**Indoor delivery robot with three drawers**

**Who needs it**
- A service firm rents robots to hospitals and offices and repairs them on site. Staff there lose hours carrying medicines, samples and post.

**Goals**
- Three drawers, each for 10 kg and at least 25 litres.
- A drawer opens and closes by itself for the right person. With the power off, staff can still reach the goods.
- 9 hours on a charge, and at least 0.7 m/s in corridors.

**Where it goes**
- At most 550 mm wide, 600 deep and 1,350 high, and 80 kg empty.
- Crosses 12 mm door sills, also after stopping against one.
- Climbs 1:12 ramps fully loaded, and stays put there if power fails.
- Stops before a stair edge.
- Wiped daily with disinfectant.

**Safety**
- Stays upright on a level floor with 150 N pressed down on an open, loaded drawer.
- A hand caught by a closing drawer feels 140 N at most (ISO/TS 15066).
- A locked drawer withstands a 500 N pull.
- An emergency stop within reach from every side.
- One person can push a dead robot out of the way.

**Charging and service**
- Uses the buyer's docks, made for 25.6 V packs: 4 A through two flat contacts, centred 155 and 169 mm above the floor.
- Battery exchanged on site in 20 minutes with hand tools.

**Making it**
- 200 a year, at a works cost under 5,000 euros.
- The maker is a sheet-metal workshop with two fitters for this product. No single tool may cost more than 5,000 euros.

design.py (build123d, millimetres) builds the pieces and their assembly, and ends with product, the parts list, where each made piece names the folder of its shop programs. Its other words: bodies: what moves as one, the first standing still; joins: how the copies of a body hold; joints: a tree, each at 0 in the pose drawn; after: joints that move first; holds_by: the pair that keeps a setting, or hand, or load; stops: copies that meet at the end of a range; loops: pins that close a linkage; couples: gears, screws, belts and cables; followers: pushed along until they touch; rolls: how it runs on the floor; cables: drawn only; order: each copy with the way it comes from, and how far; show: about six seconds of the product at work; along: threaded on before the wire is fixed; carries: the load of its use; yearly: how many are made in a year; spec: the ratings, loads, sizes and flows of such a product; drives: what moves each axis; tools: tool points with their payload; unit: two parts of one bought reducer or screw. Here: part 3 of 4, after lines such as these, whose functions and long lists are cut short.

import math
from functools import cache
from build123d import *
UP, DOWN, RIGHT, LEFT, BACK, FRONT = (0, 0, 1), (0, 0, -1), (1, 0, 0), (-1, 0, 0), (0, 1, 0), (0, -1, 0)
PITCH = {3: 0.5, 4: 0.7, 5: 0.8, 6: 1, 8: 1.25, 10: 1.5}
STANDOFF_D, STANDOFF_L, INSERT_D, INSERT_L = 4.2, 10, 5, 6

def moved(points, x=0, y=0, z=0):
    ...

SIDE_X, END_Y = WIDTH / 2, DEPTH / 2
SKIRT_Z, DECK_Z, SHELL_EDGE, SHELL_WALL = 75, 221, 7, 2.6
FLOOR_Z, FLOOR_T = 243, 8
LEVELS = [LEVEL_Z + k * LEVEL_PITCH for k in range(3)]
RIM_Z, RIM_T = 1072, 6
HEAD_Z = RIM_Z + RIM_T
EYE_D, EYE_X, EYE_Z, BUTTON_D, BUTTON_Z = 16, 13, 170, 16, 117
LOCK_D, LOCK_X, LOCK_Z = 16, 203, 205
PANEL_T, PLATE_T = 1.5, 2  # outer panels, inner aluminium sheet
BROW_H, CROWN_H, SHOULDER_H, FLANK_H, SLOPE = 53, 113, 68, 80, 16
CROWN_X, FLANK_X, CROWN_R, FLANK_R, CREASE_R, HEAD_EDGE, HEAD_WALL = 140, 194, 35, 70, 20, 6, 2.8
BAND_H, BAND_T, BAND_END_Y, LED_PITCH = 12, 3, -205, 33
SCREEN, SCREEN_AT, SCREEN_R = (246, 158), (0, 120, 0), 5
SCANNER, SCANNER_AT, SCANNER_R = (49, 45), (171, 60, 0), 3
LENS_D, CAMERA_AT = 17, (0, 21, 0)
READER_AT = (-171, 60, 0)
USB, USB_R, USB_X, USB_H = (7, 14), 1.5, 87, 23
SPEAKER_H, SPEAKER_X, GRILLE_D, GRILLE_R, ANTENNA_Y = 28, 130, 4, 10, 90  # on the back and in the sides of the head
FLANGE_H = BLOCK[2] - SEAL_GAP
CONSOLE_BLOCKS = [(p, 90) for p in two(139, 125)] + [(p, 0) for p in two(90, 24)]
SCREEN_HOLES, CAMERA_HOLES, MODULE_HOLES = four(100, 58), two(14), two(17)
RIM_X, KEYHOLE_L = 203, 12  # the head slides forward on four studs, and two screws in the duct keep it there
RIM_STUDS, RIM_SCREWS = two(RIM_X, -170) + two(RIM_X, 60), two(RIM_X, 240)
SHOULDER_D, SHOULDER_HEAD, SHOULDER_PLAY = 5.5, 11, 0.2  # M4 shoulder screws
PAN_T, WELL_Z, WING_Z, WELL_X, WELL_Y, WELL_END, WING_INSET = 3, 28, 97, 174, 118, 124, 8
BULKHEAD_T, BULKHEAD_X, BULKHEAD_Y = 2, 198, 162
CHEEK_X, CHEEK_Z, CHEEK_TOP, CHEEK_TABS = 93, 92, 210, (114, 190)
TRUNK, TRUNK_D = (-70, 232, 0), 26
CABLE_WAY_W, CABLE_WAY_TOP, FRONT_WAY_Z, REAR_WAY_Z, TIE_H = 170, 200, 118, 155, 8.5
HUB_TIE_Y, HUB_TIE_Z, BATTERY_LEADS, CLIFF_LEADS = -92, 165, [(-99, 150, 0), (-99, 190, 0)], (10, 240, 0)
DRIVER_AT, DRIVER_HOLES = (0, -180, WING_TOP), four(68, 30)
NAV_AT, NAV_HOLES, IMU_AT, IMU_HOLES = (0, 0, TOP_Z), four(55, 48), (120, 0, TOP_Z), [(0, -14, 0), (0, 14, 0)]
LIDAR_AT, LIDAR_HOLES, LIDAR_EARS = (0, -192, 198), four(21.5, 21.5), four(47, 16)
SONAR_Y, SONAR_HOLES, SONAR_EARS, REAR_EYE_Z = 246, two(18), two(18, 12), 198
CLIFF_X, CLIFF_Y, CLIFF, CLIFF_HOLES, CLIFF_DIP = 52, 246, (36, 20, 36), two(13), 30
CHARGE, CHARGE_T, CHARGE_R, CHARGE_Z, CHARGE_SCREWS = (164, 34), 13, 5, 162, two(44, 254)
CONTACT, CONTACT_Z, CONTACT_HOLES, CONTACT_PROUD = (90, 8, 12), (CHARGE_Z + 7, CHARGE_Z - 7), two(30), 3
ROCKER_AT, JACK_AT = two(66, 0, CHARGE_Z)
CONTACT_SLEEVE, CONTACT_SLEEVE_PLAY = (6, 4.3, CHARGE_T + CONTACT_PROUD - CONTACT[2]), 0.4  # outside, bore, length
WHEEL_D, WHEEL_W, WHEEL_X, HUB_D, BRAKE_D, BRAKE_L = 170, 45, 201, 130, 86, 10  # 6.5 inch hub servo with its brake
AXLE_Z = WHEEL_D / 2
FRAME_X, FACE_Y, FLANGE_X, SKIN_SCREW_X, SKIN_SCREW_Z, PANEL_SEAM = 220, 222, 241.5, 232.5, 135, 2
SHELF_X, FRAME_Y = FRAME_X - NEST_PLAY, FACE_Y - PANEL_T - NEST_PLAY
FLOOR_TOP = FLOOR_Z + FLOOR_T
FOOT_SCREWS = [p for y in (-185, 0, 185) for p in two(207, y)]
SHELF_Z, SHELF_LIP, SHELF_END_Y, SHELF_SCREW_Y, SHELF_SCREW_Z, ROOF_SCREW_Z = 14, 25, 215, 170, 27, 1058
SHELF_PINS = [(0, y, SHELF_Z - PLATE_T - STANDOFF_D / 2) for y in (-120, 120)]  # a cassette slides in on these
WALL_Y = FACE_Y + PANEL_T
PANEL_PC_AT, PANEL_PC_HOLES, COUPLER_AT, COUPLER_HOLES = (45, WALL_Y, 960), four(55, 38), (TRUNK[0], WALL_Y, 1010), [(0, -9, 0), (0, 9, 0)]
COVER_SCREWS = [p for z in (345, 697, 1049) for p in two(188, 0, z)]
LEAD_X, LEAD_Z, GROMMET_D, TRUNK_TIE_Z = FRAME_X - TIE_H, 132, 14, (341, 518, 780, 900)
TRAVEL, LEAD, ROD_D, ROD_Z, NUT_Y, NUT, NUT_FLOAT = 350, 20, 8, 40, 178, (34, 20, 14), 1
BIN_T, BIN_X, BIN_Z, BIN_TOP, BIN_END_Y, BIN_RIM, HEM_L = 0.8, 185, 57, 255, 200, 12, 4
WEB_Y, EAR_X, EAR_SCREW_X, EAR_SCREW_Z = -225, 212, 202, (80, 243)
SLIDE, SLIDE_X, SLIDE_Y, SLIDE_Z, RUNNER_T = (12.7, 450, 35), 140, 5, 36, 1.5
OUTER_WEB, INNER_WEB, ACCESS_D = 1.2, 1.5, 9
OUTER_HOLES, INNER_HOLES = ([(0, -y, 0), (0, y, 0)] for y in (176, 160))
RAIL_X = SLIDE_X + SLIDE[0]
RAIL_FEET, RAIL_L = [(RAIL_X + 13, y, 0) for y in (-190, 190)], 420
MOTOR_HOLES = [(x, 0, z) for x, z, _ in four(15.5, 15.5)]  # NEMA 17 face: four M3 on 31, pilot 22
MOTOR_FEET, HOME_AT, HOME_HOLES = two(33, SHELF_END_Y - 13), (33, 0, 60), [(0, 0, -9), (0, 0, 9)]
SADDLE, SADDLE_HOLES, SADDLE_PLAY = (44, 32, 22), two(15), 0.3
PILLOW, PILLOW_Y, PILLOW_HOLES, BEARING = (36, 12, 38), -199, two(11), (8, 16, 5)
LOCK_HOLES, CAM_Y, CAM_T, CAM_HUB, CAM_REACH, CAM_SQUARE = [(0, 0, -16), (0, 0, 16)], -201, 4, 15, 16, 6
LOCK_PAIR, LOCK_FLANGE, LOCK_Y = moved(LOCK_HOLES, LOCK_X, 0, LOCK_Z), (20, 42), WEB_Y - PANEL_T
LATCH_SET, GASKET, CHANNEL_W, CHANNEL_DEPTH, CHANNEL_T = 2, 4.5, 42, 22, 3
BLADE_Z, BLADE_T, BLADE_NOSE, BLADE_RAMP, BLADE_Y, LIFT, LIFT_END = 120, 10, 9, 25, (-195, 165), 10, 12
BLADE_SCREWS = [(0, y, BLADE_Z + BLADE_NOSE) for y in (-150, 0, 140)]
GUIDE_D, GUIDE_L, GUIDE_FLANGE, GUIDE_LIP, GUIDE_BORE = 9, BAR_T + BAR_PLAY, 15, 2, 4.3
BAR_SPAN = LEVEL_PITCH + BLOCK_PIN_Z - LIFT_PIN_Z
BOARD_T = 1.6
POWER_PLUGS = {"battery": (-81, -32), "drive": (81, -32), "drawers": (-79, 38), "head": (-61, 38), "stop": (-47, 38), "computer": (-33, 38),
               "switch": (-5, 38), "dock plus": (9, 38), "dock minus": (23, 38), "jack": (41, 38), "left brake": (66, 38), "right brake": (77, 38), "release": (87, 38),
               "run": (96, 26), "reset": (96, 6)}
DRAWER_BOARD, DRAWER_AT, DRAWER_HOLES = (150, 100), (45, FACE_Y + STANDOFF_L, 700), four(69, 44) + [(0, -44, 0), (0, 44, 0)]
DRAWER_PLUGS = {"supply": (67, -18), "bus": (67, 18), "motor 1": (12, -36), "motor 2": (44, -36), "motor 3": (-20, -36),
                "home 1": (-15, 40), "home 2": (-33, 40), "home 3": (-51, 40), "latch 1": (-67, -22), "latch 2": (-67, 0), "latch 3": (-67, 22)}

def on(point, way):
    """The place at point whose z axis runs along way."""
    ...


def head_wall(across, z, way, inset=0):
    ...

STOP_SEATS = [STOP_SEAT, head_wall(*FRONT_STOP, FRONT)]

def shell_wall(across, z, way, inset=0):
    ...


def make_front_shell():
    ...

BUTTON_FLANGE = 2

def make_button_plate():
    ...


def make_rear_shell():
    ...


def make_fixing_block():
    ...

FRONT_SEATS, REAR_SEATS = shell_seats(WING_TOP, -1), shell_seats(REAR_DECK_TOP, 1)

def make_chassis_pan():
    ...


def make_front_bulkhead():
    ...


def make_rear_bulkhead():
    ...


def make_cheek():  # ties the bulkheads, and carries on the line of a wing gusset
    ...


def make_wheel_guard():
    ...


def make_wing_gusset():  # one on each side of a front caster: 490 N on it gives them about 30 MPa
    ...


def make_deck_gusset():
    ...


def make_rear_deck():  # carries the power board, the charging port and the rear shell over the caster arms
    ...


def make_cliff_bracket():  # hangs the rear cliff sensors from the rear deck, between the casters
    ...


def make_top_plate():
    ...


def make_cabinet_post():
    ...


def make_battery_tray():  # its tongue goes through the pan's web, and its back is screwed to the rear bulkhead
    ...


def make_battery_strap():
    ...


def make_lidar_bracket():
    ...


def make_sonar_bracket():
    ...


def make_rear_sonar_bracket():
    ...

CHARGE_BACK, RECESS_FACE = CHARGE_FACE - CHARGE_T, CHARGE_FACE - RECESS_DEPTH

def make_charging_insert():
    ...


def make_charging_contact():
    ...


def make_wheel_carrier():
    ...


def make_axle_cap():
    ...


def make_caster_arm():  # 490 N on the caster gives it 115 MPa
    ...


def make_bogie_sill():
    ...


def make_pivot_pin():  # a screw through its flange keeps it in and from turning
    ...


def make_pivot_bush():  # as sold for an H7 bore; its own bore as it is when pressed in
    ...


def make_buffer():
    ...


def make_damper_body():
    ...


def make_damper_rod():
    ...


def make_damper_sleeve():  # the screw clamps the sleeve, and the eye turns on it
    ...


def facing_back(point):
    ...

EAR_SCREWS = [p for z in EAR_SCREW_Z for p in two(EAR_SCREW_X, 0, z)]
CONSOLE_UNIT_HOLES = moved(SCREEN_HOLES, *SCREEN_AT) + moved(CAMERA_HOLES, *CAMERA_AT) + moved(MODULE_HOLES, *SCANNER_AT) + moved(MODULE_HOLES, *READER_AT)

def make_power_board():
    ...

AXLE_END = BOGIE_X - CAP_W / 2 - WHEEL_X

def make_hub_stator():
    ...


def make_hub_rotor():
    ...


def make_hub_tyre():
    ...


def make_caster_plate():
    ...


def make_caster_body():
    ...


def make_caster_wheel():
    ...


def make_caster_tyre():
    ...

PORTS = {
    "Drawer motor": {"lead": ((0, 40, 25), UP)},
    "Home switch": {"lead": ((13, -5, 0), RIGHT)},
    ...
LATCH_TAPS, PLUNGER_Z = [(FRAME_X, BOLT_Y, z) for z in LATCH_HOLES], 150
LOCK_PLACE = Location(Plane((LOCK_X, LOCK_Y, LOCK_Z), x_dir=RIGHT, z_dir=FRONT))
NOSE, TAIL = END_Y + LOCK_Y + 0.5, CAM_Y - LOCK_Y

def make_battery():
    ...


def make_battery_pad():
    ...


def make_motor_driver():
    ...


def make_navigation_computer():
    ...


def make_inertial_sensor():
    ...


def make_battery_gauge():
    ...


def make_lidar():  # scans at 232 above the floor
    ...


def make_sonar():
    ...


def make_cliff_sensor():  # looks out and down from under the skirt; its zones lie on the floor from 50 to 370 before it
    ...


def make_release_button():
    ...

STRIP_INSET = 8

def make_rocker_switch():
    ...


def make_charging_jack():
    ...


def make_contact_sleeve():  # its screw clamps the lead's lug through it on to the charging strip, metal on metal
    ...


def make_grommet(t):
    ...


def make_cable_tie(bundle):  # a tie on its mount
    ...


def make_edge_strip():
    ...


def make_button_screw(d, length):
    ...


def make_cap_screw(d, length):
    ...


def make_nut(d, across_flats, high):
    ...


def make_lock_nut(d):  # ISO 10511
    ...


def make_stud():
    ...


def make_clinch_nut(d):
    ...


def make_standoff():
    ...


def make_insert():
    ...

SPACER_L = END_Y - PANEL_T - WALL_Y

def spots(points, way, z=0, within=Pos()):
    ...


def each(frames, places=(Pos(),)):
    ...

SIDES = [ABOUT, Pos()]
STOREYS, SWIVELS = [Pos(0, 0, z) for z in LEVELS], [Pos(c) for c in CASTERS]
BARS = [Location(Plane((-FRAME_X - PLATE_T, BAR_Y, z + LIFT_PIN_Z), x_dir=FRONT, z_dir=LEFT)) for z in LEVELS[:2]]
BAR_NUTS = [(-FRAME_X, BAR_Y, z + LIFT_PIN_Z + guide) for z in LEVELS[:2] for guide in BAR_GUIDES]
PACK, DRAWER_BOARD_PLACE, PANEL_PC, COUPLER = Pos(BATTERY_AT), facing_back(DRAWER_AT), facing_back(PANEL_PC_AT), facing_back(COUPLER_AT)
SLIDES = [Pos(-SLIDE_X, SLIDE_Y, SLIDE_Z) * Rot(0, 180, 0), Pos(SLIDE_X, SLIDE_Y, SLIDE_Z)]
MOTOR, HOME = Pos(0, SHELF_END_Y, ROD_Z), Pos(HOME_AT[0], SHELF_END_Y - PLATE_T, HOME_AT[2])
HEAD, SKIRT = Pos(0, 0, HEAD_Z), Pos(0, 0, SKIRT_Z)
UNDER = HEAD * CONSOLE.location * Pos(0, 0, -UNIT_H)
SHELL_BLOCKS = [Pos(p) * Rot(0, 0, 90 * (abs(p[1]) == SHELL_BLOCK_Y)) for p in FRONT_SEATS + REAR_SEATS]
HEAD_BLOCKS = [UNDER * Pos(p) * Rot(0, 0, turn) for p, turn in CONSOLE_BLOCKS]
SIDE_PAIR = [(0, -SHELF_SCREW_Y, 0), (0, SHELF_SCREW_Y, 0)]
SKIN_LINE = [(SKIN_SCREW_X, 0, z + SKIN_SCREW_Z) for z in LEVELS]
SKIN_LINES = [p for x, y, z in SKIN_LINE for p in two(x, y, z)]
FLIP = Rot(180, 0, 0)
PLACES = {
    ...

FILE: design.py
    "Front shell": [SKIRT], "Rear shell": [SKIRT], "Shell block": SHELL_BLOCKS, "Shell insert": each(SHELL_BLOCKS, [FLIP]),
    "Shell screw": spots(FRONT_SEATS, DOWN, -PAN_T) + spots(REAR_SEATS, DOWN, -BULKHEAD_T), "Button plate": [SKIRT * shell_wall(0, BUTTON_Z, FRONT)],
    "Release button": [SKIRT * shell_wall(0, BUTTON_Z, FRONT)], "Release button nut": [SKIRT * shell_wall(0, BUTTON_Z, FRONT, SHELL_WALL + BUTTON_FLANGE) * FLIP],

    "Cabinet floor": [Pos(0, 0, FLOOR_Z)], "Trunk sleeve": spots([TRUNK], UP, FLOOR_TOP),
    "Side frame": each(SIDES, [Pos(0, 0, FLOOR_TOP)]), "Frame foot screw": spots(FOOT_SCREWS, UP, FLOOR_TOP + PLATE_T),
    "Frame nut": each(SIDES, spots(moved(SKIN_LINE, y=PLATE_T - FRAME_Y), BACK) + spots(moved(SKIN_LINE, y=FRAME_Y - PLATE_T), FRONT)),
    "Shelf pin": each(SIDES, each(STOREYS, spots(moved(SHELF_PINS, FRAME_X + PLATE_T), LEFT))),
    "Interlock bar": BARS, "Interlock pin": each(BARS, [Pos(), Pos(0, BAR_SPAN, 0)]), "Bar nut": spots(BAR_NUTS, RIGHT),
    "Bar bush": spots(moved(BAR_NUTS, -PLATE_T - GUIDE_L), LEFT), "Bar screw": spots(moved(BAR_NUTS, -PLATE_T - GUIDE_L - GUIDE_LIP), LEFT),
    "Roof": [Pos(0, 0, RIM_Z)], "Roof nut": each(SIDES, spots(moved(SIDE_PAIR, SHELF_X - PLATE_T), LEFT, ROOF_SCREW_Z)),
    "Roof screw": each(SIDES, spots(moved(SIDE_PAIR, FRAME_X + PLATE_T), RIGHT, ROOF_SCREW_Z)),
    "Side skin": each(SIDES, [Pos(0, 0, FLOOR_TOP + 1)]), "Skin screw": spots(moved(SKIN_LINES, y=-FACE_Y), FRONT),
    "Rear wall": [Pos()], "Rear wall screw": spots(moved(SKIN_LINES, y=WALL_Y), BACK), "Rear wall nut": spots(moved(COVER_SCREWS, y=FACE_Y), FRONT),
    "Trunk tie": [facing_back((TRUNK[0], WALL_Y, z)) for z in TRUNK_TIE_Z], "Latch tie": [Location(Plane((FRAME_X, 0, z + LEAD_Z), x_dir=UP, z_dir=LEFT)) for z in LEVELS],
    "Grommet": spots([(LEAD_X, FACE_Y, z + LEAD_Z) for z in LEVELS], BACK),
    "Drawer board": [DRAWER_BOARD_PLACE], "Drawer standoff": spots(DRAWER_HOLES, UP, -STANDOFF_L, DRAWER_BOARD_PLACE),
    "Drawer board screw": spots(DRAWER_HOLES, UP, BOARD_T, DRAWER_BOARD_PLACE),
    "Display computer": [PANEL_PC], "Display computer screw": spots(PANEL_PC_HOLES, DOWN, -PANEL_T, PANEL_PC),
    "Stop coupler": [COUPLER], "Coupler screw": spots(COUPLER_HOLES, DOWN, -PANEL_T, COUPLER),
    "Cover spacer": spots(moved(COVER_SCREWS, y=WALL_Y), BACK), "Rear cover": [Pos(0, 0, FLOOR_TOP + 1)], "Cover screw": spots(moved(COVER_SCREWS, y=END_Y), BACK),

    **{name: each(STOREYS, places) for name, places in {
        "Shelf": [Pos()], "Shelf nut": each(SIDES, spots(moved(SIDE_PAIR, SHELF_X - PLATE_T), LEFT, SHELF_SCREW_Z)),
        "Shelf screw": each(SIDES, spots(moved(SIDE_PAIR, FRAME_X + PLATE_T), RIGHT, SHELF_SCREW_Z)),
        "Slide rail": SIDES, "Rail nut": each(SIDES, spots(RAIL_FEET, UP, SHELF_Z + PLATE_T)), "Rail screw": each(SIDES, spots(RAIL_FEET, DOWN, SHELF_Z - PLATE_T)),
        "Slide outer": SLIDES, "Slide inner": SLIDES, "Runner": SIDES,
        "Outer slide screw": each(SIDES, spots(moved(OUTER_HOLES, RAIL_X - OUTER_WEB), LEFT, SLIDE_Z)), "Outer slide nut": each(SIDES, spots(moved(OUTER_HOLES, RAIL_X + PLATE_T), RIGHT, SLIDE_Z)),
        "Inner slide screw": each(SIDES, spots(moved(INNER_HOLES, SLIDE_X + INNER_WEB), RIGHT, SLIDE_Z)), "Inner slide nut": each(SIDES, spots(moved(INNER_HOLES, SLIDE_X - RUNNER_T), LEFT, SLIDE_Z)),
        "Interlock blade": [Pos(-BIN_X - BLADE_T, 0, 0)], "Blade screw": spots(moved(BLADE_SCREWS, BIN_T - BIN_X), RIGHT),
        "Bin": [Pos()], "Bin end": [Pos()], "Motor bracket": [Pos()], "Drawer motor": [MOTOR], "Lead screw": [MOTOR], "Lead nut": [Pos(0, NUT_Y, ROD_Z)],
        "Motor screw": spots(moved(MOTOR_HOLES, y=-PLATE_T), FRONT, within=MOTOR), "Motor foot nut": spots(MOTOR_FEET, UP, SHELF_Z + PLATE_T),
        "Drive foot screw": spots(MOTOR_FEET + moved(PILLOW_HOLES, y=PILLOW_Y), DOWN, SHELF_Z - PLATE_T),
        "Home switch": [HOME], "Home screw": spots(moved(HOME_HOLES, y=PLATE_T), BACK, within=HOME),
        "Nut saddle": [Pos(0, NUT_Y, BIN_Z - SADDLE[2])], "Saddle screw": spots(moved(SADDLE_HOLES, y=NUT_Y), UP, BIN_Z + BIN_T),
        "Bearing block": [Pos(0, PILLOW_Y, SHELF_Z)], "Screw bearing outer": [on((0, PILLOW_Y + 0.5, ROD_Z), BACK)], "Screw bearing inner": [on((0, PILLOW_Y + 0.5, ROD_Z), BACK)],
        "Front skin": [Pos()], "Front pan": [Pos()], "Lock channel": [Pos()], "Gasket": [Pos()],
        "Front nut": spots(moved(EAR_SCREWS, y=WEB_Y - PANEL_T), FRONT), "Front screw": spots(moved(EAR_SCREWS, y=WEB_Y + BIN_T), BACK),
        "Lock body": [LOCK_PLACE], "Lock plug": [LOCK_PLACE], "Lock nut": spots(moved(LOCK_PAIR, y=LOCK_Y - CHANNEL_T), FRONT), "Lock screw": spots(moved(LOCK_PAIR, y=LOCK_Y + 2.5), BACK),
        "Key cam": [LOCK_PLACE * Pos(0, 0, -TAIL - CAM_T)], "Cam washer": [on((LOCK_X, CAM_Y + CAM_T, LOCK_Z), BACK)], "Cam screw": [on((LOCK_X, CAM_Y + CAM_T + 0.8, LOCK_Z), BACK)],
        "Latch case": [Pos()], "Latch bolt": [Pos()], "Latch screw": spots(moved(LATCH_TAPS, PLATE_T), RIGHT)}.items()},

    "Head shell": [HEAD], "Head rim": [Pos(0, 0, RIM_Z)], "Diffuser": [HEAD], "LED strip": [HEAD],
    "Rim insert": spots(RIM_STUDS + RIM_SCREWS, DOWN, RIM_Z), "Head stud": spots(RIM_STUDS, DOWN, RIM_Z), "Head screw": spots(RIM_SCREWS, DOWN, RIM_Z - PLATE_T),
    "Console block": HEAD_BLOCKS, "Console insert": each(HEAD_BLOCKS, [FLIP]), "Console plate": [UNDER], "Console gasket": [UNDER * Pos(0, 0, FLANGE_H)],
    "Console screw": spots([p for p, _ in CONSOLE_BLOCKS], DOWN, -PLATE_T, UNDER), "Module screw": spots(CONSOLE_UNIT_HOLES, DOWN, -PLATE_T, UNDER),
    "Screen": [UNDER * Pos(SCREEN_AT)], "Camera": [UNDER * Pos(CAMERA_AT)], "Scanner": [UNDER * Pos(SCANNER_AT)], "Card reader": [UNDER * Pos(READER_AT)],
    "USB socket": [HEAD * head_wall(USB_X, USB_H, FRONT, HEAD_WALL)], "Stop button": each([HEAD], STOP_SEATS),
    "Stop button nut": [HEAD * seat * Pos(0, 0, -HEAD_WALL) * FLIP for seat in STOP_SEATS],
    "Speaker": [HEAD * head_wall(x, SPEAKER_H, BACK, HEAD_WALL) for x in (-SPEAKER_X, SPEAKER_X)],
    "Antenna": [HEAD * head_wall(ANTENNA_Y, 35, way, HEAD_WALL) for way in (LEFT, RIGHT)],
}


def names(*pieces, k=0, of=1):
    """The copies of these pieces; with k and of, the k-th of so many equal shares."""
    shares = [(piece, len(PLACES[piece]) // of) for piece in pieces]
    return [f"{piece}-{k * n + i + 1}" for piece, n in shares for i in range(n)]


def one(piece, k=0):
    return f"{piece}-{k + 1}"


def place_of(copy):
    piece, _, number = copy.rpartition("-")
    return PLACES[piece][int(number) - 1]


def axis_of(place, way=UP):
    return Vector((place * Pos(way)).position - place.position)


def plain(v):
    return [round(c, 3) + 0 for c in v]


# ---------------------------------------------------------------- harness

def port(piece, name, k=0, out=0):
    point, way = PORTS[piece][name]
    return (PLACES[piece][k] * Pos(Vector(point) + Vector(way) * out)).position


def plug(board, name, out=0):
    plugs = POWER_PLUGS if board == "Power board" else DRAWER_PLUGS
    return (PLACES[board][0] * Pos(*plugs[name], BOARD_T + out)).position


def cable(d, colour, *corners, starts_on="frame"):
    """A cable along straight runs, with bends of over three diameters' radius between them; its first two bends move with starts_on."""
    corners = [Vector(c) for c in corners]
    ways = [(b - a).normalized() for a, b in zip(corners, corners[1:])]
    through = [(corners[0], ways[0])]
    for corner, a, b in zip(corners[1:], ways, ways[1:]):
        back = 3.3 * d * math.tan(math.radians(a.get_angle(b)) / 2)
        through += [(p, w) for p, w in ((corner - a * back, a), (corner + b * back, b)) if (p - through[-1][0]).length > 1]
    through = through[:-1] if (corners[-1] - through[-1][0]).length < 1 else through
    through.append((corners[-1], ways[-1]))
    return {"d": d, "finish": f"{colour} rubber", "through": [[starts_on if i < 5 else "frame", plain(p), plain(w)] for i, (p, w) in enumerate(through)]}


def at_height(point, z):
    return point.X, point.Y, z


def base_cables():
    nav = lambda name, out=0: port("Navigation computer", name, out=out)
    power = lambda name, out=0: plug("Power board", name, out)
    driver = lambda name, out=0: port("Motor driver", name, out=out)
    gauge = lambda name, out=0: port("Battery gauge", name, out=out)
    pole, lead_z = Vector(RIGHT) * 3.6, port("Battery", "plus").Z  # the poles of an XT60 plug are 7.2 apart
    lane, tie_x = CHEEK_X + BULKHEAD_T / 2 + TIE_H, CHEEK_X - BULKHEAD_T / 2 - TIE_H
    from_axle = lambda s, y: [(s * (WHEEL_X + AXLE_END + 4), y, AXLE_Z), (s * lane, y, AXLE_Z), (s * lane, y, HUB_TIE_Z)]
    hubs = [cable(6, "black", *from_axle(s, -1.3), (s * tie_x, HUB_TIE_Y + 14, HUB_TIE_Z), (s * tie_x, HUB_TIE_Y - 9, HUB_TIE_Z), driver(side, 30), driver(side), starts_on=f"{side} bogie")
            for side, s in (("left", -1), ("right", 1))]
    brakes = [cable(2.5, "grey", *from_axle(s, 3.1), (s * 81, 95, HUB_TIE_Z), *over, at_height(power(f"{side} brake"), 178), power(f"{side} brake"), starts_on=f"{side} bogie")
              for side, s, over in (("left", -1, [(-60, 128, 178)]), ("right", 1, [(81, 128, HUB_TIE_Z + 3), (86, 150, 178)]))]
    pack = [cable(4, colour, port("Battery", name, out=-2), (port("Battery", name).X, y, lead_z), (x, y, lead_z), (x, y, 185), at_height(end, 185), end)
            for name, colour, (x, y, _), end in zip(("plus", "minus"), ("red", "black"), BATTERY_LEADS, (power("battery") + pole, gauge("in")))]
    cliffs = [cable(3, "white", port("Cliff sensor", "bus", k), port("Cliff sensor", "bus", k, 41), (nav(name).X, -225, 142), nav(name, 75), nav(name))
              for k, name in enumerate(("left cliff", "right cliff"))]
    cliffs += [cable(3, "white", port("Cliff sensor", "bus", k), port("Cliff sensor", "bus", k, 20), *[(CLIFF_LEADS[0] + dx, CLIFF_LEADS[1], z) for z in (121, 192)], nav(name, 90), nav(name))
               for k, name, dx in ((2, "rear left cliff", -1.7), (3, "rear right cliff", 1.7))]
    stud_x, stud_y, behind = CONTACT_HOLES[1][0], CHARGE_BACK - 2.2, 242
    return hubs + brakes + pack + cliffs + [
        cable(4, "black", gauge("out"), gauge("out", 40), power("battery", 47.4) - pole, power("battery") - pole),
        cable(3, "red", (stud_x, stud_y, CONTACT_Z[0]), (stud_x, behind, CONTACT_Z[0]), (stud_x, behind, 190), at_height(power("dock plus"), 190), power("dock plus")),
        cable(3, "black", (stud_x, stud_y, CONTACT_Z[1]), (stud_x, behind, CONTACT_Z[1]), (52, behind, CONTACT_Z[1]), (52, behind, 180), at_height(power("dock minus"), 180), power("dock minus")),
        cable(6, "red", power("drive"), power("drive", 30), (74, 116, 182), (74, 40, 156), (76, -140, 156), driver("supply", 21), driver("supply")),
        cable(3, "yellow", power("run"), power("run", 40), (74, 100, 192), (84, 50, 172), (76, -100, 175), (72, -140, 175), driver("stop", 40), driver("stop")),
        cable(4, "white", power("reset"), power("reset", 33.4), nav("reset", 80), nav("reset")),
        cable(3, "red", (ROCKER_AT[0], RECESS_FACE - 17.1, CHARGE_Z), (ROCKER_AT[0], 233, CHARGE_Z), (-10, 233, CHARGE_Z), (-10, 233, 182), at_height(power("switch"), 182), power("switch")),
        cable(3, "black", (JACK_AT[0], RECESS_FACE - 13, CHARGE_Z), (JACK_AT[0], 236, CHARGE_Z), (90, 236, CHARGE_Z), (90, 236, 184), at_height(power("jack"), 184), power("jack")),
        cable(4, "red", power("computer"), power("computer", 33.4), nav("supply", 110), nav("supply")),
        cable(3, "yellow", nav("gauge"), nav("gauge", 70), (-60, 165, 192), at_height(gauge("bus"), 192), gauge("bus")),
        cable(3, "yellow", nav("rear sonar"), nav("rear sonar", 90), port("Sonar", "bus", 1, 40), port("Sonar", "bus", 1)),
        cable(3, "yellow", nav("front sonar"), nav("front sonar", 110), (-50, -222, EYE_Z), port("Sonar", "bus", 0, 20), port("Sonar", "bus")),
        cable(3, "blue", nav("lidar"), nav("lidar", 70), (-34, -165, 178), port("Lidar", "bus", out=16), port("Lidar", "bus")),
        cable(3, "green", nav("drive"), nav("drive", 116), driver("bus")),
        cable(3, "red", power("release"), power("release", 44), (60, 100, 196), (56, 78, 150), (47, -100, 150), (42, -232, 150), (0, -232, 150),
              port("Release button", "lead", out=11.5), port("Release button", "lead")),
        cable(3, "grey", nav("imu"), nav("imu", IMU_AT[0] - 69), port("Inertial sensor", "bus", out=14), port("Inertial sensor", "bus"))]


def trunk_cables():
    power = lambda name, out=0: plug("Power board", name, out)
    pc = lambda name, out=0: port("Display computer", name, out=out)
    riser = lambda i, j, z: (TRUNK[0] + 4.5 * i, TRUNK[1] + 4.5 * j, z)
    return [
        cable(5, "red", power("drawers"), power("drawers", 20), riser(1, 1, 202), riser(1, 1, 600), (TRUNK[0], 256, 645), (TRUNK[0], 256, plug("Drawer board", "supply").Z),
              plug("Drawer board", "supply", 22.4), plug("Drawer board", "supply")),
        cable(4, "red", power("head"), power("head", 22), riser(1, -1, 202), riser(1, -1, pc("supply").Z), pc("supply", 15), pc("supply")),
        cable(5, "blue", port("Navigation computer", "network"), port("Navigation computer", "network", out=115), riser(-1, -1, 186), riser(-1, -1, pc("network").Z),
              pc("network", 15), pc("network")),
        cable(4, "yellow", power("stop"), power("stop", 22), (-40, 244, 175), riser(-1, 1, 175), riser(-1, 1, 940), port("Stop coupler", "base", out=12), port("Stop coupler", "base")),
        cable(3, "green", pc("bus"), pc("bus", 24), (-48, 256, 890), (-48, 256, plug("Drawer board", "bus").Z), plug("Drawer board", "bus", 22.4), plug("Drawer board", "bus"))]


def drawer_cables(k):
    motor, home, latch = (port(piece, "lead", k) for piece in ("Drawer motor", "Home switch", "Latch case"))
    to_motor, to_home, to_latch = (plug("Drawer board", f"{name} {k + 1}") for name in ("motor", "home", "latch"))
    lane, latch_y = 140 + 10 * k, 248 + 5 * k
    across = [] if k == 1 else [(motor.X, motor.Y, motor.Z + 20), (to_motor.X, motor.Y, motor.Z + 20)]
    return [cable(4.5, "black", motor, *across, (to_motor.X, motor.Y, to_motor.Z), to_motor),
            cable(3, "grey", home, (to_home.X, home.Y, home.Z), (to_home.X, 262, home.Z), (to_home.X, 262, to_home.Z), to_home),
            cable(3, "red", latch, (latch.X, latch_y, latch.Z), (lane, latch_y, latch.Z), (lane, latch_y, to_latch.Z), (to_latch.X, latch_y, to_latch.Z), to_latch)]


def head_cables():
    """Every lead of the head hangs down into the duct, where it is plugged in with the rear cover off."""
    run = HEAD_Z + 8

    def to_duct(name, z=run):
        socket = port("Display computer", name)
        return (socket.X, 200, z), at_height(socket, z), socket

    fall, strip_x = math.cos(math.radians(SLOPE)), STRIP_INSET + 2 - SIDE_X
    console = [cable(3, "black", port(piece, "lead"), port(piece, "lead", out=(port(piece, "lead").Z - run) / fall), *to_duct(name))
               for piece, name in (("Screen", "screen"), ("Camera", "camera"), ("Scanner", "scanner"), ("Card reader", "reader"))]
    pairs = [c for k, side in enumerate(("left", "right")) for c in (
        cable(2.5, "white", port("Speaker", "lead", k), port("Speaker", "lead", k, 48), *to_duct(f"{side} speaker", run + 18)),
        cable(1.5, "grey", *[(PLACES["Antenna"][k] * Pos(0, 0, -z)).position for z in (4, 40)], *to_duct(f"{side} antenna", run + 10)))]
    stop, socket, front = port("Stop button", "lead", out=16), port("Stop coupler", "head"), port("Stop coupler", "front")
    return console + pairs + [cable(3, "blue", port("USB socket", "lead"), port("USB socket", "lead", out=40), *to_duct("usb")),
                              cable(2.5, "white", (strip_x, BAND_END_Y, run - 2), (strip_x, -130, run - 2), *to_duct("light")),
                              cable(4, "yellow", port("Stop button", "lead"), stop, at_height(socket, stop.Z + 8), socket),
                              cable(4, "yellow", port("Stop button", "lead", 1), port("Stop button", "lead", 1, 20), at_height(front, run + 8), front)]


# ---------------------------------------------------------------- order of assembly

ON_BOGIE = ("Wheel carrier", "Axle cap", "Axle screw", "Pivot bush", "Hub stator", "Caster arm", "Arm screw", "Damper foot sleeve", "Damper foot screw")
ON_DRAWER = ("Bin", "Bin end", "Runner", "Slide inner", "Inner slide screw", "Inner slide nut", "Lead nut", "Nut saddle", "Saddle screw", "Interlock blade", "Blade screw",
             "Front skin", "Front pan", "Lock channel", "Gasket", "Front nut", "Front screw", "Lock body", "Lock nut", "Lock screw")
ON_KEY = ("Lock plug", "Key cam", "Cam washer", "Cam screw")
DAMPER_PIECES = ("Damper body", "Damper rod", "Damper top sleeve", "Damper foot sleeve")


def put(copies, way=None, travel=0, **more):
    return {"put": copies, **({"from": plain(way), "travel": travel} if way else {}), **more}


def driven(*pieces, k=0, of=1, sign=1, travel=30):
    """Steps that bring screws, nuts and inserts in along their own axes."""
    steps = {}
    for copy in names(*pieces, k=k, of=of):
        steps.setdefault(tuple(plain(axis_of(place_of(copy)) * sign)), []).append(copy)
    return [put(copies, way, travel) for way, copies in steps.items()]


def group(name, steps, way, travel, **more):
    return [{"group": name, "steps": steps}, put([f"@{name}"], way, travel, **more)]


def caster_order(k):
    mine = dict(k=k, of=4)
    return [put(names("Caster plate", "Caster body", "Caster wheel", "Caster tyre", **mine), DOWN, 100), *driven("Caster screw", **mine),
            *[put(names("Caster nut", **mine)[i::2], path=[[0, 0, -11], [side * 30, 0, 0], [0, 0, -90]]) for i, side in enumerate((-1, 1))]]


def base_order():
    steps = [put(names("Chassis pan")), put(names("Bogie sill"), UP, 90), put(names("Front bulkhead"), UP, 60), put(names("Wing gusset"), FRONT, 60)]
    for k, side in enumerate(("left", "right")):
        steps += group(f"{side} cheek", [put([one("Cheek", k)]), *driven("Damper nut", k=k, of=2)], BACK, 30)
    steps += [*group("rear bulkhead", [put(names("Rear bulkhead")), *driven("Tray nut")], BACK, 30), put(names("Rear deck"), BACK, 30), put(names("Deck gusset"), BACK, 60)]
    steps += [*driven("Bulkhead nut", "Cliff bracket nut"), *driven("Power standoff", "Gauge standoff", sign=-1), *driven("Edge strip", "Hub tie", "Deck grommet", travel=20)]
    steps += [put(names("Droop buffer"), UP, 40), *driven("Buffer screw"), *caster_order(0), *caster_order(1)]
    for k, (side, inward) in enumerate((("left", RIGHT), ("right", LEFT))):
        mine = dict(k=k, of=2)
        steps += group(f"{side} drive", [put(names("Wheel carrier", **mine)), *driven("Pivot bush", **mine), put(names("Hub stator", "Hub rotor", "Hub tyre", **mine), DOWN, 120),
                                         put(names("Axle cap", **mine), DOWN, 30), *driven("Axle screw", **mine)], UP, 220)
        steps += [put(names("Pivot pin", **mine), path=[plain(Vector(inward) * 95), [0, 0, 200]]), *driven("Keeper screw", **mine)]
        steps += group(f"{side} arm", [put(names("Caster arm", **mine)), *caster_order(2 + k)], BACK, 250) + driven("Arm screw", **mine)
        steps += [put(names(*DAMPER_PIECES, **mine), UP, 140), *driven("Damper top screw", "Damper foot screw", **mine, travel=40)]
        steps += group(f"{side} guard", [put(names("Wheel guard", **mine)), *driven("Guard nut", "Seam nut", **mine)], -Vector(inward), 70)
    steps += [*driven("Guard screw"), put(names("Cliff sensor", k=0, of=2), DOWN, 50), *driven("Cliff screw"), put(names("Motor driver"), path=[[0, 0, 6], [0, -140, 0]]), *driven("Driver screw")]
    steps += [put(names("Battery gauge"), UP, 80), *driven("Gauge screw"), put(names("Power board"), path=[[0, 0, 3], [0, 140, 0]]), *driven("Power board screw")]
    steps += group("charging port", [put(names("Charging insert")), *driven("Charge foot insert"), put(names("Charging contact", "Main switch", "Charging jack"), BACK, 30),
                                     *driven("Contact sleeve", sign=-1), *driven("Contact screw", "Jack nut")], BACK, 40) + driven("Charge foot screw")
    deck = [put(names("Top plate")), put(names("Cabinet post"), UP, 30), *driven("Post foot screw"), put(names("Navigation computer", "Inertial sensor"), DOWN, 50),
            *driven("Navigation screw", "Inertial screw")]
    deck += group("lidar", [put(names("Lidar bracket")), put(names("Lidar"), UP, 40), *driven("Lidar screw")], DOWN, 60)
    for k, (bracket, way) in enumerate((("Sonar bracket", FRONT), ("Rear sonar bracket", BACK))):
        deck += group(f"sonar {k + 1}", [put(names(bracket)), put([one("Sonar", k)], way, 30), *driven("Sonar screw", k=k, of=2)], DOWN, 60)
    return steps + group("deck", deck + driven("Bracket screw"), UP, 80) + driven("Top plate screw")


def battery_order():
    pack = [put(names("Battery tray")), *driven("Strap stud", sign=-1), put(names("Battery"), UP, 50), put(names("Battery pad"), UP, 10), put(names("Battery strap"), UP, 120), *driven("Strap nut")]
    cliffs = [put(names("Cliff bracket")), put(names("Cliff sensor", k=1, of=2), DOWN, 30), *driven("Rear cliff screw")]
    return group("battery", pack, BACK, 400) + driven("Tray screw") + group("rear cliff sensors", cliffs, BACK, 50) + driven("Cliff bracket screw")


def head_order():
    under = axis_of(UNDER, DOWN)
    steps = [put(names("Head shell"))]
    for k in range(4):
        steps += group(f"console block {k + 1}", [put([one("Console block", k)]), *driven("Console insert", k=k, of=4)], under, 130)
    steps += group("console", [put(names("Console plate")), put(names("Screen", "Camera", "Scanner", "Card reader"), axis_of(UNDER), 30), *driven("Module screw"),
                               put(names("Console gasket"), axis_of(UNDER), 20)], under, 130)
    steps += [*driven("Console screw", "Stop button", travel=60), *driven("Stop button nut", travel=50), *driven("USB socket", sign=-1, travel=8), *driven("Speaker", "Antenna", sign=-1)]
    steps += group("rim", [put(names("Head rim")), *driven("Rim insert"), *driven("Head stud"), put(names("Diffuser", "LED strip"), UP, 20)], DOWN, 30)
    return group("head", steps, None, 0, path=[[0, KEYHOLE_L, 0], [0, 0, 40]]) + driven("Head screw")


def cassette_order(k):
    mine, n = dict(k=k, of=3), k + 1
    drive = [put(names("Motor bracket", **mine)), *driven("Motor foot nut", **mine), put(names("Drawer motor", "Lead screw", "Lead nut", **mine), UP, 60),
             *driven("Motor screw", **mine), put(names("Home switch", **mine), FRONT, 30), *driven("Home screw", **mine)]
    pillow = [put(names("Bearing block", **mine)), put(names("Screw bearing outer", "Screw bearing inner", **mine), BACK, 15)]
    # The screw stands on the anvil by its rear end, steadied at mid-length; a sleeve through the block's bore presses the inner ring on, so no balls take the force
    drive += group(f"bearing {n}", pillow, FRONT, 40)
    tub = [put(names("Bin", **mine)), put(names("Bin end", **mine), BACK, 30), put(names("Runner", **mine), DOWN, 30), *driven("Inner slide nut", **mine),
           put(names("Nut saddle", **mine), DOWN, 30), put(names("Interlock blade", **mine), LEFT, 30), *driven("Saddle screw", "Blade screw", **mine)]
    for side, way in enumerate((LEFT, RIGHT)):
        half = dict(k=2 * k + side, of=6)
        rail = [put(names("Slide rail", **half)), *driven("Rail nut", "Outer slide nut", **half), put(names("Slide outer", "Slide inner", **half), -Vector(way), 30), *driven("Outer slide screw", **half)]
        tub += group(f"slide {2 * k + side + 1}", rail, way, 60) + driven("Inner slide screw", **half)
    steps = [put(names("Shelf", **mine)), *driven("Shelf nut", **mine), *group(f"drive {n}", drive, UP, 70),
             *driven("Drive foot screw", **mine), *group(f"bin {n}", tub, UP, 70), *driven("Rail screw", **mine)]
    return group(f"cassette {n}", steps, None, 0, path=[[0, 0, 9 * (k == 0)], [0, -560, 0]][k > 0:]) + driven("Shelf screw", **mine)


def front_order(k):
    mine = dict(k=k, of=3)
    steps = [put(names("Front pan", **mine)), put(names("Lock channel", **mine), FRONT, 60), *driven("Front nut", "Lock nut", **mine, travel=50), put(names("Front skin", **mine), FRONT, 60),
             put(names("Lock body", "Lock plug", **mine), BACK, 60), *driven("Lock screw", **mine), put(names("Gasket", **mine), BACK, 30)]
    return group(f"front {k + 1}", steps, FRONT, 80)


def assembly_order():
    steps = base_order() + [put(names("Cabinet floor"), UP, 30), *driven("Post top screw"), put(names("Trunk sleeve"), UP, 50)]
    for k, side in enumerate(("left", "right")):
        frame = [put([one("Side frame", k)]), *driven("Frame nut", k=k, of=2), *driven("Shelf pin", k=k, of=2, sign=-1), *(driven("Bar nut") if side == "left" else [])]
        steps += group(f"{side} frame", frame, UP, 30)
    steps += driven("Frame foot screw") + group("roof", [put(names("Roof")), *driven("Roof nut")], UP, 40) + driven("Roof screw") + driven("Latch tie")
    steps += [step for k in range(3) for step in cassette_order(k)]
    steps += [step for k in range(3) for step in front_order(k)] + driven("Front screw", travel=500)
    steps += [put(names(piece), BACK, 480) for piece in ("Key cam", "Cam washer", "Cam screw")]
    # The latches come in through the frame's windows, and are set to their cams while the sides are still open
    steps += [put(names("Latch case", "Latch bolt", k=k, of=3), path=[[0, 0, -10], [0, 50, 0], [70, 0, 0]]) for k in range(3)] + driven("Latch screw")
    for k in (1, 0):
        steps += group(f"interlock bar {k + 1}", [put([one("Interlock bar", k)]), put(names("Interlock pin", k=k, of=2), RIGHT, 20)], LEFT, 60)
    steps += driven("Bar bush") + driven("Bar screw") + [put([one("Side skin", k)], way, 40) for k, way in enumerate((LEFT, RIGHT))]
    for k in range(3):  # each pair of skin screws goes in beside its open drawer
        lifted = {copy: [0, 0, LIFT] for bar in range(k, 2) for copy in names("Interlock bar", "Interlock pin", k=bar, of=2)}
        steps += [put(names("Skin screw", k=k, of=3), FRONT, 30, aside={**lifted, **{copy: [0, -TRAVEL, 0] for copy in names(*ON_DRAWER, *ON_KEY, k=k, of=3)}})]
    wall = [put(names("Rear wall")), *driven("Rear wall nut", "Grommet", "Trunk tie"), *driven("Drawer standoff", sign=-1), put(names("Drawer board", "Display computer", "Stop coupler"), BACK, 30),
            *driven("Drawer board screw", "Display computer screw", "Coupler screw", "Cover spacer")]
    steps += group("rear wall", wall, BACK, 70) + driven("Rear wall screw") + head_order() + [put(names("Rear cover"), BACK, 60), *driven("Cover screw")] + battery_order()
    for k, (piece, way) in enumerate((("Front shell", FRONT), ("Rear shell", BACK))):
        shell = [put(names(piece)), put(names("Shell block", k=k, of=2), DOWN, 90), *driven("Shell insert", k=k, of=2, travel=80)]
        shell += driven("Button plate", sign=-1) + driven("Release button", "Release button nut") if way == FRONT else []
        steps += group(piece.lower(), shell, way, 290)
    return steps + driven("Shell screw", "Seam screw")


# ---------------------------------------------------------------- pieces

def made(name, material, finish, folder=None, **more):
    return {name: {"folder": folder or name.lower().replace(" ", "_"), "material": material, "finish": finish, **more}}


def unit(bought, finish, material, grams, *threads):
    return {"bought": bought, "finish": finish, "material": material, "grams": grams, **({"threads": [t for some in threads for t in some]} if threads else {})}


def thread(d, depth, points, way, male=False, pitch=None):
    return [{"male": male, "d": d, "pitch": pitch or PITCH[d], "from": plain(p), "to": plain(Vector(p) + Vector(way) * depth)} for p in points]


SHEET, BAR, STEEL, WHITE, ORIGIN = "aluminium 5052-H32", "aluminium 6061-T6", "mild steel S235", "#f2f3f7 paint", [(0, 0, 0)]
HUB = "6.5 inch hub servo motor 24 V 200 W with 8 N m spring-applied brake, 4096-count encoder and solid tyre"
CASTER = "twin-wheel swivel castor 75 mm, 50 kg"
STEPPER = "NEMA 17 double-shaft stepper motor 24 V 1.5 A 0.22 N m with 200-line encoder, integral lead screw Tr8 x 20 and nut block"
DAMPER = "double-acting hydraulic damper 135 long, 25 stroke, 2.2 N s/mm to 400 N, with bump rubber and sleeved eyes"
RUNNER_SLIDE = "ball-bearing drawer slide 35 x 12.7 x 450, 350 travel, 35 kg"
LATCH = "solenoid bolt latch 24 V 1 A for short duty, 15 N, 10 stroke, spring return, with state switch"
LOCK = "flanged cam lock 16 mm, quarter turn"
BUTTON_SCREWS = {  # all screws are set with medium threadlocker, which is not drawn
    (3, 6): ["Power board screw", "Gauge screw", "Lidar screw", "Sonar screw", "Drawer board screw", "Motor screw", "Home screw", "Module screw", "Display computer screw", "Coupler screw",
             "Rear cliff screw"],
    (3, 8): ["Inertial screw", "Lock screw", "Cliff screw"], (4, 6): ["Bracket screw", "Outer slide screw", "Inner slide screw", "Front screw", "Keeper screw"],
    (4, 8): ["Tray screw", "Saddle screw", "Driver screw", "Roof screw", "Skin screw", "Rear wall screw", "Cover screw", "Shelf screw", "Rail screw", "Drive foot screw", "Cam screw", "Latch screw", "Head screw", "Console screw",
             "Guard screw", "Seam screw", "Cliff bracket screw"],
    (4, 10): ["Contact screw", "Charge foot screw", "Navigation screw", "Shell screw", "Blade screw", "Bar screw"],
    (5, 10): ["Frame foot screw"], (6, 12): ["Top plate screw", "Buffer screw"], (6, 16): ["Caster screw", "Arm screw"]}
CAP_SCREW_SIZES = {"Axle screw": (6, 20), "Post foot screw": (8, 16), "Post top screw": (8, 20), "Damper top screw": (6, 35), "Damper foot screw": (6, 35)}
CLINCH_HOSTS = {"Bulkhead nut": (6, "Front bulkhead", "Rear bulkhead"), "Tray nut": (4, "Rear bulkhead"), "Frame nut": (4, "Side frame"), "Bar nut": (4, "Side frame-1"), "Roof nut": (4, "Roof"),
                "Rear wall nut": (4, "Rear wall"), "Shelf nut": (4, "Shelf"), "Rail nut": (4, "Slide rail"), "Outer slide nut": (4, "Slide rail"), "Inner slide nut": (4, "Runner"),
                "Motor foot nut": (4, "Motor bracket"), "Front nut": (4, "Front pan"), "Lock nut": (3, "Lock channel"),
                "Damper nut": (6, "Cheek"), "Guard nut": (4, "Wheel guard"), "Seam nut": (4, "Wheel guard"), "Cliff bracket nut": (4, "Rear deck")}
CLINCH_GRADES = {"Inner slide nut": {"material": "hardened stainless steel A286", "finish": "stainless steel"}}  # the SP type, which is made for stainless sheet
STANDOFF_HOSTS = {"Power standoff": "Rear deck", "Gauge standoff": "Rear deck", "Drawer standoff": "Rear wall", "Shelf pin": "Side frame"}
INSERT_HOSTS = {"Charge foot insert": "Charging insert", "Shell insert": "Shell block", "Rim insert": "Head rim", "Console insert": "Console block"}
SCREW_SIZES = {name: size for size, some in BUTTON_SCREWS.items() for name in some}


def screw(name):
    return make_cap_screw(*CAP_SCREW_SIZES[name]) if name in CAP_SCREW_SIZES else make_button_screw(*SCREW_SIZES[name])


def clinch_nut(name):
    return make_clinch_nut(CLINCH_HOSTS[name][0])


def joined(piece, how, *hosts):
    """Each copy of piece with the host that its share belongs to; a host is a piece, or one copy."""
    mates = [copy for host in hosts for copy in (names(host) if host in PLACES else [host])]
    return [[copy, mate, how] for k, mate in enumerate(mates) for copy in names(piece, k=k, of=len(mates))]


PIECES = {
    **{name: entry for piece in ("Chassis pan", "Bogie sill", "Front bulkhead", "Rear bulkhead", "Cheek", "Wing gusset", "Rear deck", "Deck gusset", "Caster arm")
       for name, entry in made(piece, STEEL, "dark grey paint").items()},
    **made("Top plate", SHEET, "light grey paint"), **made("Wheel carrier", BAR, "aluminium"), **made("Axle cap", BAR, "aluminium"), **made("Pivot pin", "stainless steel 303", "stainless steel"),
    **made("Interlock bar", STEEL, "zinc steel"), **made("Interlock pin", STEEL, "zinc steel"), **made("Interlock blade", "acetal (POM)", "black plastic"),
    **made("Bar bush", "brass C360", "brass"),
    **made("Console gasket", "foam", "black rubber"), **made("Button plate", "PA12", "#f2f3f7 plastic"),
    **{name: entry for piece in ("Battery tray", "Battery strap", "Lidar bracket", "Sonar bracket", "Rear sonar bracket", "Side frame", "Roof", "Rear wall", "Shelf", "Slide rail", "Motor bracket",
                                 "Lock channel", "Console plate", "Wheel guard", "Cliff bracket") for name, entry in made(piece, SHEET, "aluminium").items()},
    **{name: entry for piece in ("Cabinet floor", "Side skin", "Rear cover", "Front skin", "Front pan") for name, entry in made(piece, SHEET, WHITE).items()},
    **{name: entry for piece in ("Front shell", "Rear shell", "Head shell", "Head rim") for name, entry in made(piece, "ABS", "#f2f3f7 plastic").items()},
    **{name: entry for piece in ("Bin", "Bin end", "Runner", "Key cam") for name, entry in made(piece, "stainless steel 304", "stainless steel").items()},
    **made("Shell block", "ABS", "white plastic", "fixing_block"), **made("Console block", "ABS", "white plastic", "fixing_block"),
    **made("Diffuser", "acrylic", "#1f3cff plastic"), **made("Cabinet post", BAR, "aluminium"), **made("Trunk sleeve", "ABS", "black plastic"),
    **made("Charging insert", "PA12", "black plastic"), **made("Charging contact", "brass C360", "nickel"),
    **made("Nut saddle", BAR, "aluminium"), **made("Bearing block", BAR, "aluminium"), **made("Power board", "FR4", "green plastic"), **made("Drawer board", "FR4", "green plastic"),

    "Hub stator": unit(HUB, "steel", "steel", 1750), "Hub rotor": unit(HUB, "black paint", "aluminium", 1200), "Hub tyre": unit(HUB, "black rubber", "rubber", 450),
    "Caster plate": unit(CASTER, "zinc steel", "steel", 130), "Caster body": unit(CASTER, "#d5d7da plastic", "PA6", 70),
    "Caster wheel": unit(CASTER, "#c9cbd0 plastic", "PA6", 70), "Caster tyre": unit(CASTER, "#3a3c40 rubber", "TPU", 25),
    "Slide outer": unit(RUNNER_SLIDE, "zinc steel", "steel", 190), "Slide inner": unit(RUNNER_SLIDE, "zinc steel", "steel", 150),
    "Drawer motor": unit(STEPPER, "black paint", "steel", 290, thread(3, 5, MOTOR_HOLES, BACK)), "Lead screw": unit(STEPPER, "stainless steel", "stainless steel", 210),
    "Lead nut": unit(STEPPER, "black plastic", "acetal", 12),
    "Droop buffer": unit("rubber buffer 25 x 30, M6 female, 55 Shore A", "black rubber", "rubber", 25, thread(6, 8, ORIGIN, UP)),
    "Damper body": unit(DAMPER, "black paint", "steel", 85), "Damper rod": unit(DAMPER, "chrome", "steel", 35),
    "Damper top sleeve": unit(DAMPER, "zinc steel", "steel", 14), "Damper foot sleeve": unit(DAMPER, "zinc steel", "steel", 14),
    "Head stud": unit(f"shoulder screw M4 x 6, shoulder {SHOULDER_D} x {PLATE_T + SHOULDER_PLAY:g}, head {SHOULDER_HEAD}", "stainless steel", "stainless steel", 3, thread(4, 6, ORIGIN, DOWN, True)),
    "Cliff sensor": unit("multi-zone time-of-flight cliff sensor 5 V, 45 degree field, RS485", "black plastic", "ABS", 20, thread(3, 6, CLIFF_HOLES, DOWN)),
    "Stop coupler": unit("latching 4-pole cable coupler 24 V 3 A, joins two stop buttons in series", "black plastic", "PA6", 14, thread(3, 6, COUPLER_HOLES, UP)),
    "Pivot bush": unit("flanged polymer plain bearing 12 x 14 x 15, flange 20 x 1, ISO 3547", "dark grey plastic", "PA6", 1),
    "Home switch": unit("inductive proximity switch 24 V, NPN, 8 mm (4.5 assured on stainless)", "yellow plastic", "PBT", 20, thread(3, 6, HOME_HOLES, FRONT)),
    "Latch case": unit(LATCH, "zinc steel", "steel", 130, thread(4, 7, LATCH_TAPS, LEFT)), "Latch bolt": unit(LATCH, "chrome", "steel", 30),
    "Lock body": unit(LOCK, "chrome", "zinc", 55), "Lock plug": unit(LOCK, "chrome", "zinc", 35, thread(4, 9, [(0, 0, 0.2 - TAIL - CAM_T)], UP)),
    "Gasket": unit("self-adhesive supersoft PU foam strip 5 x 4.5, 1.5 kPa", "dark grey rubber", "foam", 4), "Battery pad": unit("self-adhesive foam tape 25 x 3", "black rubber", "foam", 1),
    "Battery": unit("LiFePO4 battery pack 25.6 V 25 Ah with protection board and thermistor", "blue plastic", "PVC", 5300),
    "Battery gauge": unit("battery gauge module 50 A with shunt and CAN", "blue plastic", "FR4", 15),
    "Motor driver": unit("two-channel hub servo driver 24 V 2 x 15 A, CAN, with stop input and 2 A brake output", "black paint", "aluminium", 430, thread(4, 8, DRIVER_HOLES, UP)),
    "Navigation computer": unit("fanless navigation computer 12 V 15 W", "dark grey paint", "aluminium", 600, thread(4, 8, NAV_HOLES, DOWN)),
    "Display computer": unit("fanless display computer 12 V 8 W with Wi-Fi and 4G", "dark grey paint", "aluminium", 260, thread(3, 6, PANEL_PC_HOLES, UP)),
    "Inertial sensor": unit("inertial sensor module 5 V", "red paint", "aluminium", 20, thread(3, 6, IMU_HOLES, DOWN)),
    "Lidar": unit("2D lidar 5 V 1.2 W, 360 degrees", "black plastic", "PC", 110, thread(3, 6, LIDAR_HOLES, UP)),
    "Sonar": unit("ultrasonic range sensor 5 V, RS485", "#14161f plastic", "ABS", 20, thread(3, 6, SONAR_HOLES, FRONT)),
    "Screen": unit("10.1 inch touchscreen 12 V 5 W", "#232c3d plastic", "glass", 480, thread(3, 6, SCREEN_HOLES, UP)),
    "Camera": unit("USB camera module 5 V", "black plastic", "ABS", 10, thread(3, 6, CAMERA_HOLES, UP)),
    "Scanner": unit("code scanner module 5 V", "#2b2d33 plastic", "ABS", 35, thread(3, 6, MODULE_HOLES, UP)),
    "Card reader": unit("RFID card reader module 5 V", "black plastic", "ABS", 15, thread(3, 6, MODULE_HOLES, UP)),
    "USB socket": unit("USB type A panel socket", "black plastic", "PVC", 10), "Speaker": unit("speaker 40 mm 4 ohm 3 W", "black plastic", "steel", 30),
    "Antenna": unit("self-adhesive antenna 2.4 GHz and 4G", "black plastic", "FR4", 3), "LED strip": unit("self-adhesive LED strip 5 V 3 W, 30 a metre", "#5a78ff plastic", "silicone", 25),

    "Stop button": unit("latching emergency stop button 22 mm, 2 NC, 24 V 3 A", "red plastic", "PA6", 40, thread(22, 14, ORIGIN, DOWN, True, 1.5)),
    "Stop button nut": unit("panel nut M22 x 1.5", "black plastic", "PA6", 3, thread(22, 5, ORIGIN, UP, pitch=1.5)),
    "Release button": unit("latching push button 16 mm, blue, 2 NO, 24 V 2 A", "#1f5fd0 plastic", "PA6", 12, thread(BUTTON_D, 12, ORIGIN, DOWN, True, 1)),
    "Release button nut": unit("panel nut M16 x 1", "zinc steel", "brass", 3, thread(BUTTON_D, 3, ORIGIN, UP, pitch=1)),
    "Cover spacer": unit("hexagon standoff M4 x 45, male and female", "nickel", "brass", 15, thread(4, 6, ORIGIN, DOWN, True), thread(4, 10, [(0, 0, SPACER_L)], DOWN)),
    **{name: unit(f"rubber grommet 14 x 8, for {t} mm sheet", "black rubber", "rubber", 1) for name, t in (("Grommet", PANEL_T), ("Deck grommet", BULKHEAD_T))},
    "Contact sleeve": unit("brass spacer sleeve {} x {} x {}, nickel-plated".format(*CONTACT_SLEEVE), "nickel", "brass", 0.5),
    "Edge strip": unit("edge protector clip 100 long, for 2 mm sheet", "black plastic", "PVC", 2),
    **{name: unit("self-adhesive tie mount 19 x 19 with tie", "white plastic", "PA6", 1) for name in ("Trunk tie", "Latch tie", "Hub tie")},
    "Main switch": {"bought": "SWITCH rocker"}, "Charging jack": {"bought": "JACK 5.5x2.1"}, "Jack nut": {"bought": "ISO4035 M8x1"},
    "Screw bearing outer": {"bought": "BEARING 688"}, "Screw bearing inner": {"bought": "BEARING 688"}, "Cam washer": {"bought": "ISO7089 M4"},
    "Caster nut": {"bought": "ISO7040 M6"}, "Strap nut": {"bought": "ISO10511 M4"}, "Strap stud": {"bought": "STUD M4x10"},
    **{name: {"bought": f"STANDOFF M3x{STANDOFF_L}"} for name in STANDOFF_HOSTS},
    **{name: {"bought": f"INSERT M4x{INSERT_L}"} for name in INSERT_HOSTS},
    **{name: {"bought": f"CLINCH M{d}", **CLINCH_GRADES.get(name, {})} for name, (d, *_) in CLINCH_HOSTS.items()},
    **{name: {"bought": f"ISO7380 M{d}x{length}"} for name, (d, length) in SCREW_SIZES.items()},
    **{name: {"bought": f"ISO4762 M{d}x{length}"} for name, (d, length) in CAP_SCREW_SIZES.items()},
}

if __name__ == "__main__":
    assembly = Compound(children=[
        *[place * make_chassis_pan() for place in PLACES["Chassis pan"]],  # Chassis pan
        *[place * make_bogie_sill() for place in PLACES["Bogie sill"]],  # Bogie sill
        *[place * make_front_bulkhead() for place in PLACES["Front bulkhead"]],  # Front bulkhead
        *[place * make_rear_bulkhead() for place in PLACES["Rear bulkhead"]],  # Rear bulkhead
        *[place * make_cheek() for place in PLACES["Cheek"]],  # Cheek
        *[place * make_wing_gusset() for place in PLACES["Wing gusset"]],  # Wing gusset
        *[place * make_rear_deck() for place in PLACES["Rear deck"]],  # Rear deck
        *[place * make_deck_gusset() for place in PLACES["Deck gusset"]],  # Deck gusset
        *[place * make_top_plate() for place in PLACES["Top plate"]],  # Top plate
        *[place * clinch_nut("Bulkhead nut") for place in PLACES["Bulkhead nut"]],  # Bulkhead nut
        *[place * screw("Top plate screw") for place in PLACES["Top plate screw"]],  # Top plate screw
        *[place * make_caster_plate() for place in PLACES["Caster plate"]],  # Caster plate
        *[place * make_caster_body() for place in PLACES["Caster body"]],  # Caster body
        *[place * make_caster_wheel() for place in PLACES["Caster wheel"]],  # Caster wheel
        *[place * make_caster_tyre() for place in PLACES["Caster tyre"]],  # Caster tyre
        *[place * screw("Caster screw") for place in PLACES["Caster screw"]],  # Caster screw
        *[place * make_lock_nut(6) for place in PLACES["Caster nut"]],  # Caster nut
        *[place * make_hub_stator() for place in PLACES["Hub stator"]],  # Hub stator
        *[place * make_hub_rotor() for place in PLACES["Hub rotor"]],  # Hub rotor
        *[place * make_hub_tyre() for place in PLACES["Hub tyre"]],  # Hub tyre
        *[place * make_wheel_carrier() for place in PLACES["Wheel carrier"]],  # Wheel carrier
        *[place * make_axle_cap() for place in PLACES["Axle cap"]],  # Axle cap
        *[place * screw("Axle screw") for place in PLACES["Axle screw"]],  # Axle screw
        *[place * make_pivot_bush() for place in PLACES["Pivot bush"]],  # Pivot bush
        *[place * make_pivot_pin() for place in PLACES["Pivot pin"]],  # Pivot pin
        *[place * screw("Keeper screw") for place in PLACES["Keeper screw"]],  # Keeper screw
        *[place * make_caster_arm() for place in PLACES["Caster arm"]],  # Caster arm
        *[place * screw("Arm screw") for place in PLACES["Arm screw"]],  # Arm screw
        *[place * make_buffer() for place in PLACES["Droop buffer"]],  # Droop buffer
        *[place * screw("Buffer screw") for place in PLACES["Buffer screw"]],  # Buffer screw
        *[place * make_damper_body() for place in PLACES["Damper body"]],  # Damper body
        *[place * make_damper_rod() for place in PLACES["Damper rod"]],  # Damper rod
        *[place * make_damper_sleeve() for place in PLACES["Damper top sleeve"]],  # Damper top sleeve
        *[place * make_damper_sleeve() for place in PLACES["Damper foot sleeve"]],  # Damper foot sleeve
        *[place * screw("Damper top screw") for place in PLACES["Damper top screw"]],  # Damper top screw
        *[place * screw("Damper foot screw") for place in PLACES["Damper foot screw"]],  # Damper foot screw
        *[place * clinch_nut("Damper nut") for place in PLACES["Damper nut"]],  # Damper nut
        *[place * make_wheel_guard() for place in PLACES["Wheel guard"]],  # Wheel guard
        *[place * clinch_nut("Guard nut") for place in PLACES["Guard nut"]],  # Guard nut
        *[place * screw("Guard screw") for place in PLACES["Guard screw"]],  # Guard screw
        *[place * clinch_nut("Seam nut") for place in PLACES["Seam nut"]],  # Seam nut
        *[place * screw("Seam screw") for place in PLACES["Seam screw"]],  # Seam screw
        *[place * make_battery_tray() for place in PLACES["Battery tray"]],  # Battery tray
        *[place * make_battery() for place in PLACES["Battery"]],  # Battery
        *[place * make_battery_strap() for place in PLACES["Battery strap"]],  # Battery strap
        *[place * make_battery_pad() for place in PLACES["Battery pad"]],  # Battery pad
        *[place * make_stud() for place in PLACES["Strap stud"]],  # Strap stud
        *[place * make_lock_nut(4) for place in PLACES["Strap nut"]],  # Strap nut
        *[place * clinch_nut("Tray nut") for place in PLACES["Tray nut"]],  # Tray nut
        *[place * screw("Tray screw") for place in PLACES["Tray screw"]],  # Tray screw
        *[place * make_edge_strip() for place in PLACES["Edge strip"]],  # Edge strip
        *[place * make_cable_tie(6) for place in PLACES["Hub tie"]],  # Hub tie
        *[place * make_grommet(BULKHEAD_T) for place in PLACES["Deck grommet"]],  # Deck grommet
        *[place * make_motor_driver() for place in PLACES["Motor driver"]],  # Motor driver
        *[place * screw("Driver screw") for place in PLACES["Driver screw"]],  # Driver screw
        *[place * make_cliff_sensor() for place in PLACES["Cliff sensor"]],  # Cliff sensor
        *[place * screw("Cliff screw") for place in PLACES["Cliff screw"]],  # Cliff screw
        *[place * screw("Rear cliff screw") for place in PLACES["Rear cliff screw"]],  # Rear cliff screw
        *[place * make_cliff_bracket() for place in PLACES["Cliff bracket"]],  # Cliff bracket
        *[place * clinch_nut("Cliff bracket nut") for place in PLACES["Cliff bracket nut"]],  # Cliff bracket nut
        *[place * screw("Cliff bracket screw") for place in PLACES["Cliff bracket screw"]],  # Cliff bracket screw
        *[place * make_power_board() for place in PLACES["Power board"]],  # Power board
        *[place * make_standoff() for place in PLACES["Power standoff"]],  # Power standoff
        *[place * screw("Power board screw") for place in PLACES["Power board screw"]],  # Power board screw
        *[place * make_battery_gauge() for place in PLACES["Battery gauge"]],  # Battery gauge
        *[place * make_standoff() for place in PLACES["Gauge standoff"]],  # Gauge standoff
        *[place * screw("Gauge screw") for place in PLACES["Gauge screw"]],  # Gauge screw
        *[place * make_charging_insert() for place in PLACES["Charging insert"]],  # Charging insert
        *[place * make_charging_contact() for place in PLACES["Charging contact"]],  # Charging contact
        *[place * make_contact_sleeve() for place in PLACES["Contact sleeve"]],  # Contact sleeve
        *[place * screw("Contact screw") for place in PLACES["Contact screw"]],  # Contact screw
        *[place * make_rocker_switch() for place in PLACES["Main switch"]],  # Main switch
        *[place * make_charging_jack() for place in PLACES["Charging jack"]],  # Charging jack
        *[place * make_nut(8, 13, 4) for place in PLACES["Jack nut"]],  # Jack nut
        *[place * make_insert() for place in PLACES["Charge foot insert"]],  # Charge foot insert
        *[place * screw("Charge foot screw") for place in PLACES["Charge foot screw"]],  # Charge foot screw
        *[place * make_navigation_computer() for place in PLACES["Navigation computer"]],  # Navigation computer
        *[place * screw("Navigation screw") for place in PLACES["Navigation screw"]],  # Navigation screw
        *[place * make_inertial_sensor() for place in PLACES["Inertial sensor"]],  # Inertial sensor
        *[place * screw("Inertial screw") for place in PLACES["Inertial screw"]],  # Inertial screw
        *[place * make_lidar() for place in PLACES["Lidar"]],  # Lidar
        *[place * make_lidar_bracket() for place in PLACES["Lidar bracket"]],  # Lidar bracket
        *[place * screw("Lidar screw") for place in PLACES["Lidar screw"]],  # Lidar screw
        *[place * make_sonar() for place in PLACES["Sonar"]],  # Sonar
        *[place * make_sonar_bracket() for place in PLACES["Sonar bracket"]],  # Sonar bracket
        *[place * make_rear_sonar_bracket() for place in PLACES["Rear sonar bracket"]],  # Rear sonar bracket
        *[place * screw("Sonar screw") for place in PLACES["Sonar screw"]],  # Sonar screw
        *[place * screw("Bracket screw") for place in PLACES["Bracket screw"]],  # Bracket screw
        *[place * make_cabinet_post() for place in PLACES["Cabinet post"]],  # Cabinet post
        *[place * screw("Post foot screw") for place in PLACES["Post foot screw"]],  # Post foot screw
        *[place * screw("Post top screw") for place in PLACES["Post top screw"]],  # Post top screw
        *[place * make_front_shell() for place in PLACES["Front shell"]],  # Front shell
        *[place * make_rear_shell() for place in PLACES["Rear shell"]],  # Rear shell
        *[place * make_fixing_block() for place in PLACES["Shell block"]],  # Shell block
        *[place * make_insert() for place in PLACES["Shell insert"]],  # Shell insert
        *[place * screw("Shell screw") for place in PLACES["Shell screw"]],  # Shell screw
        *[place * make_button_plate() for place in PLACES["Button plate"]],  # Button plate
        *[place * make_release_button() for place in PLACES["Release button"]],  # Release button
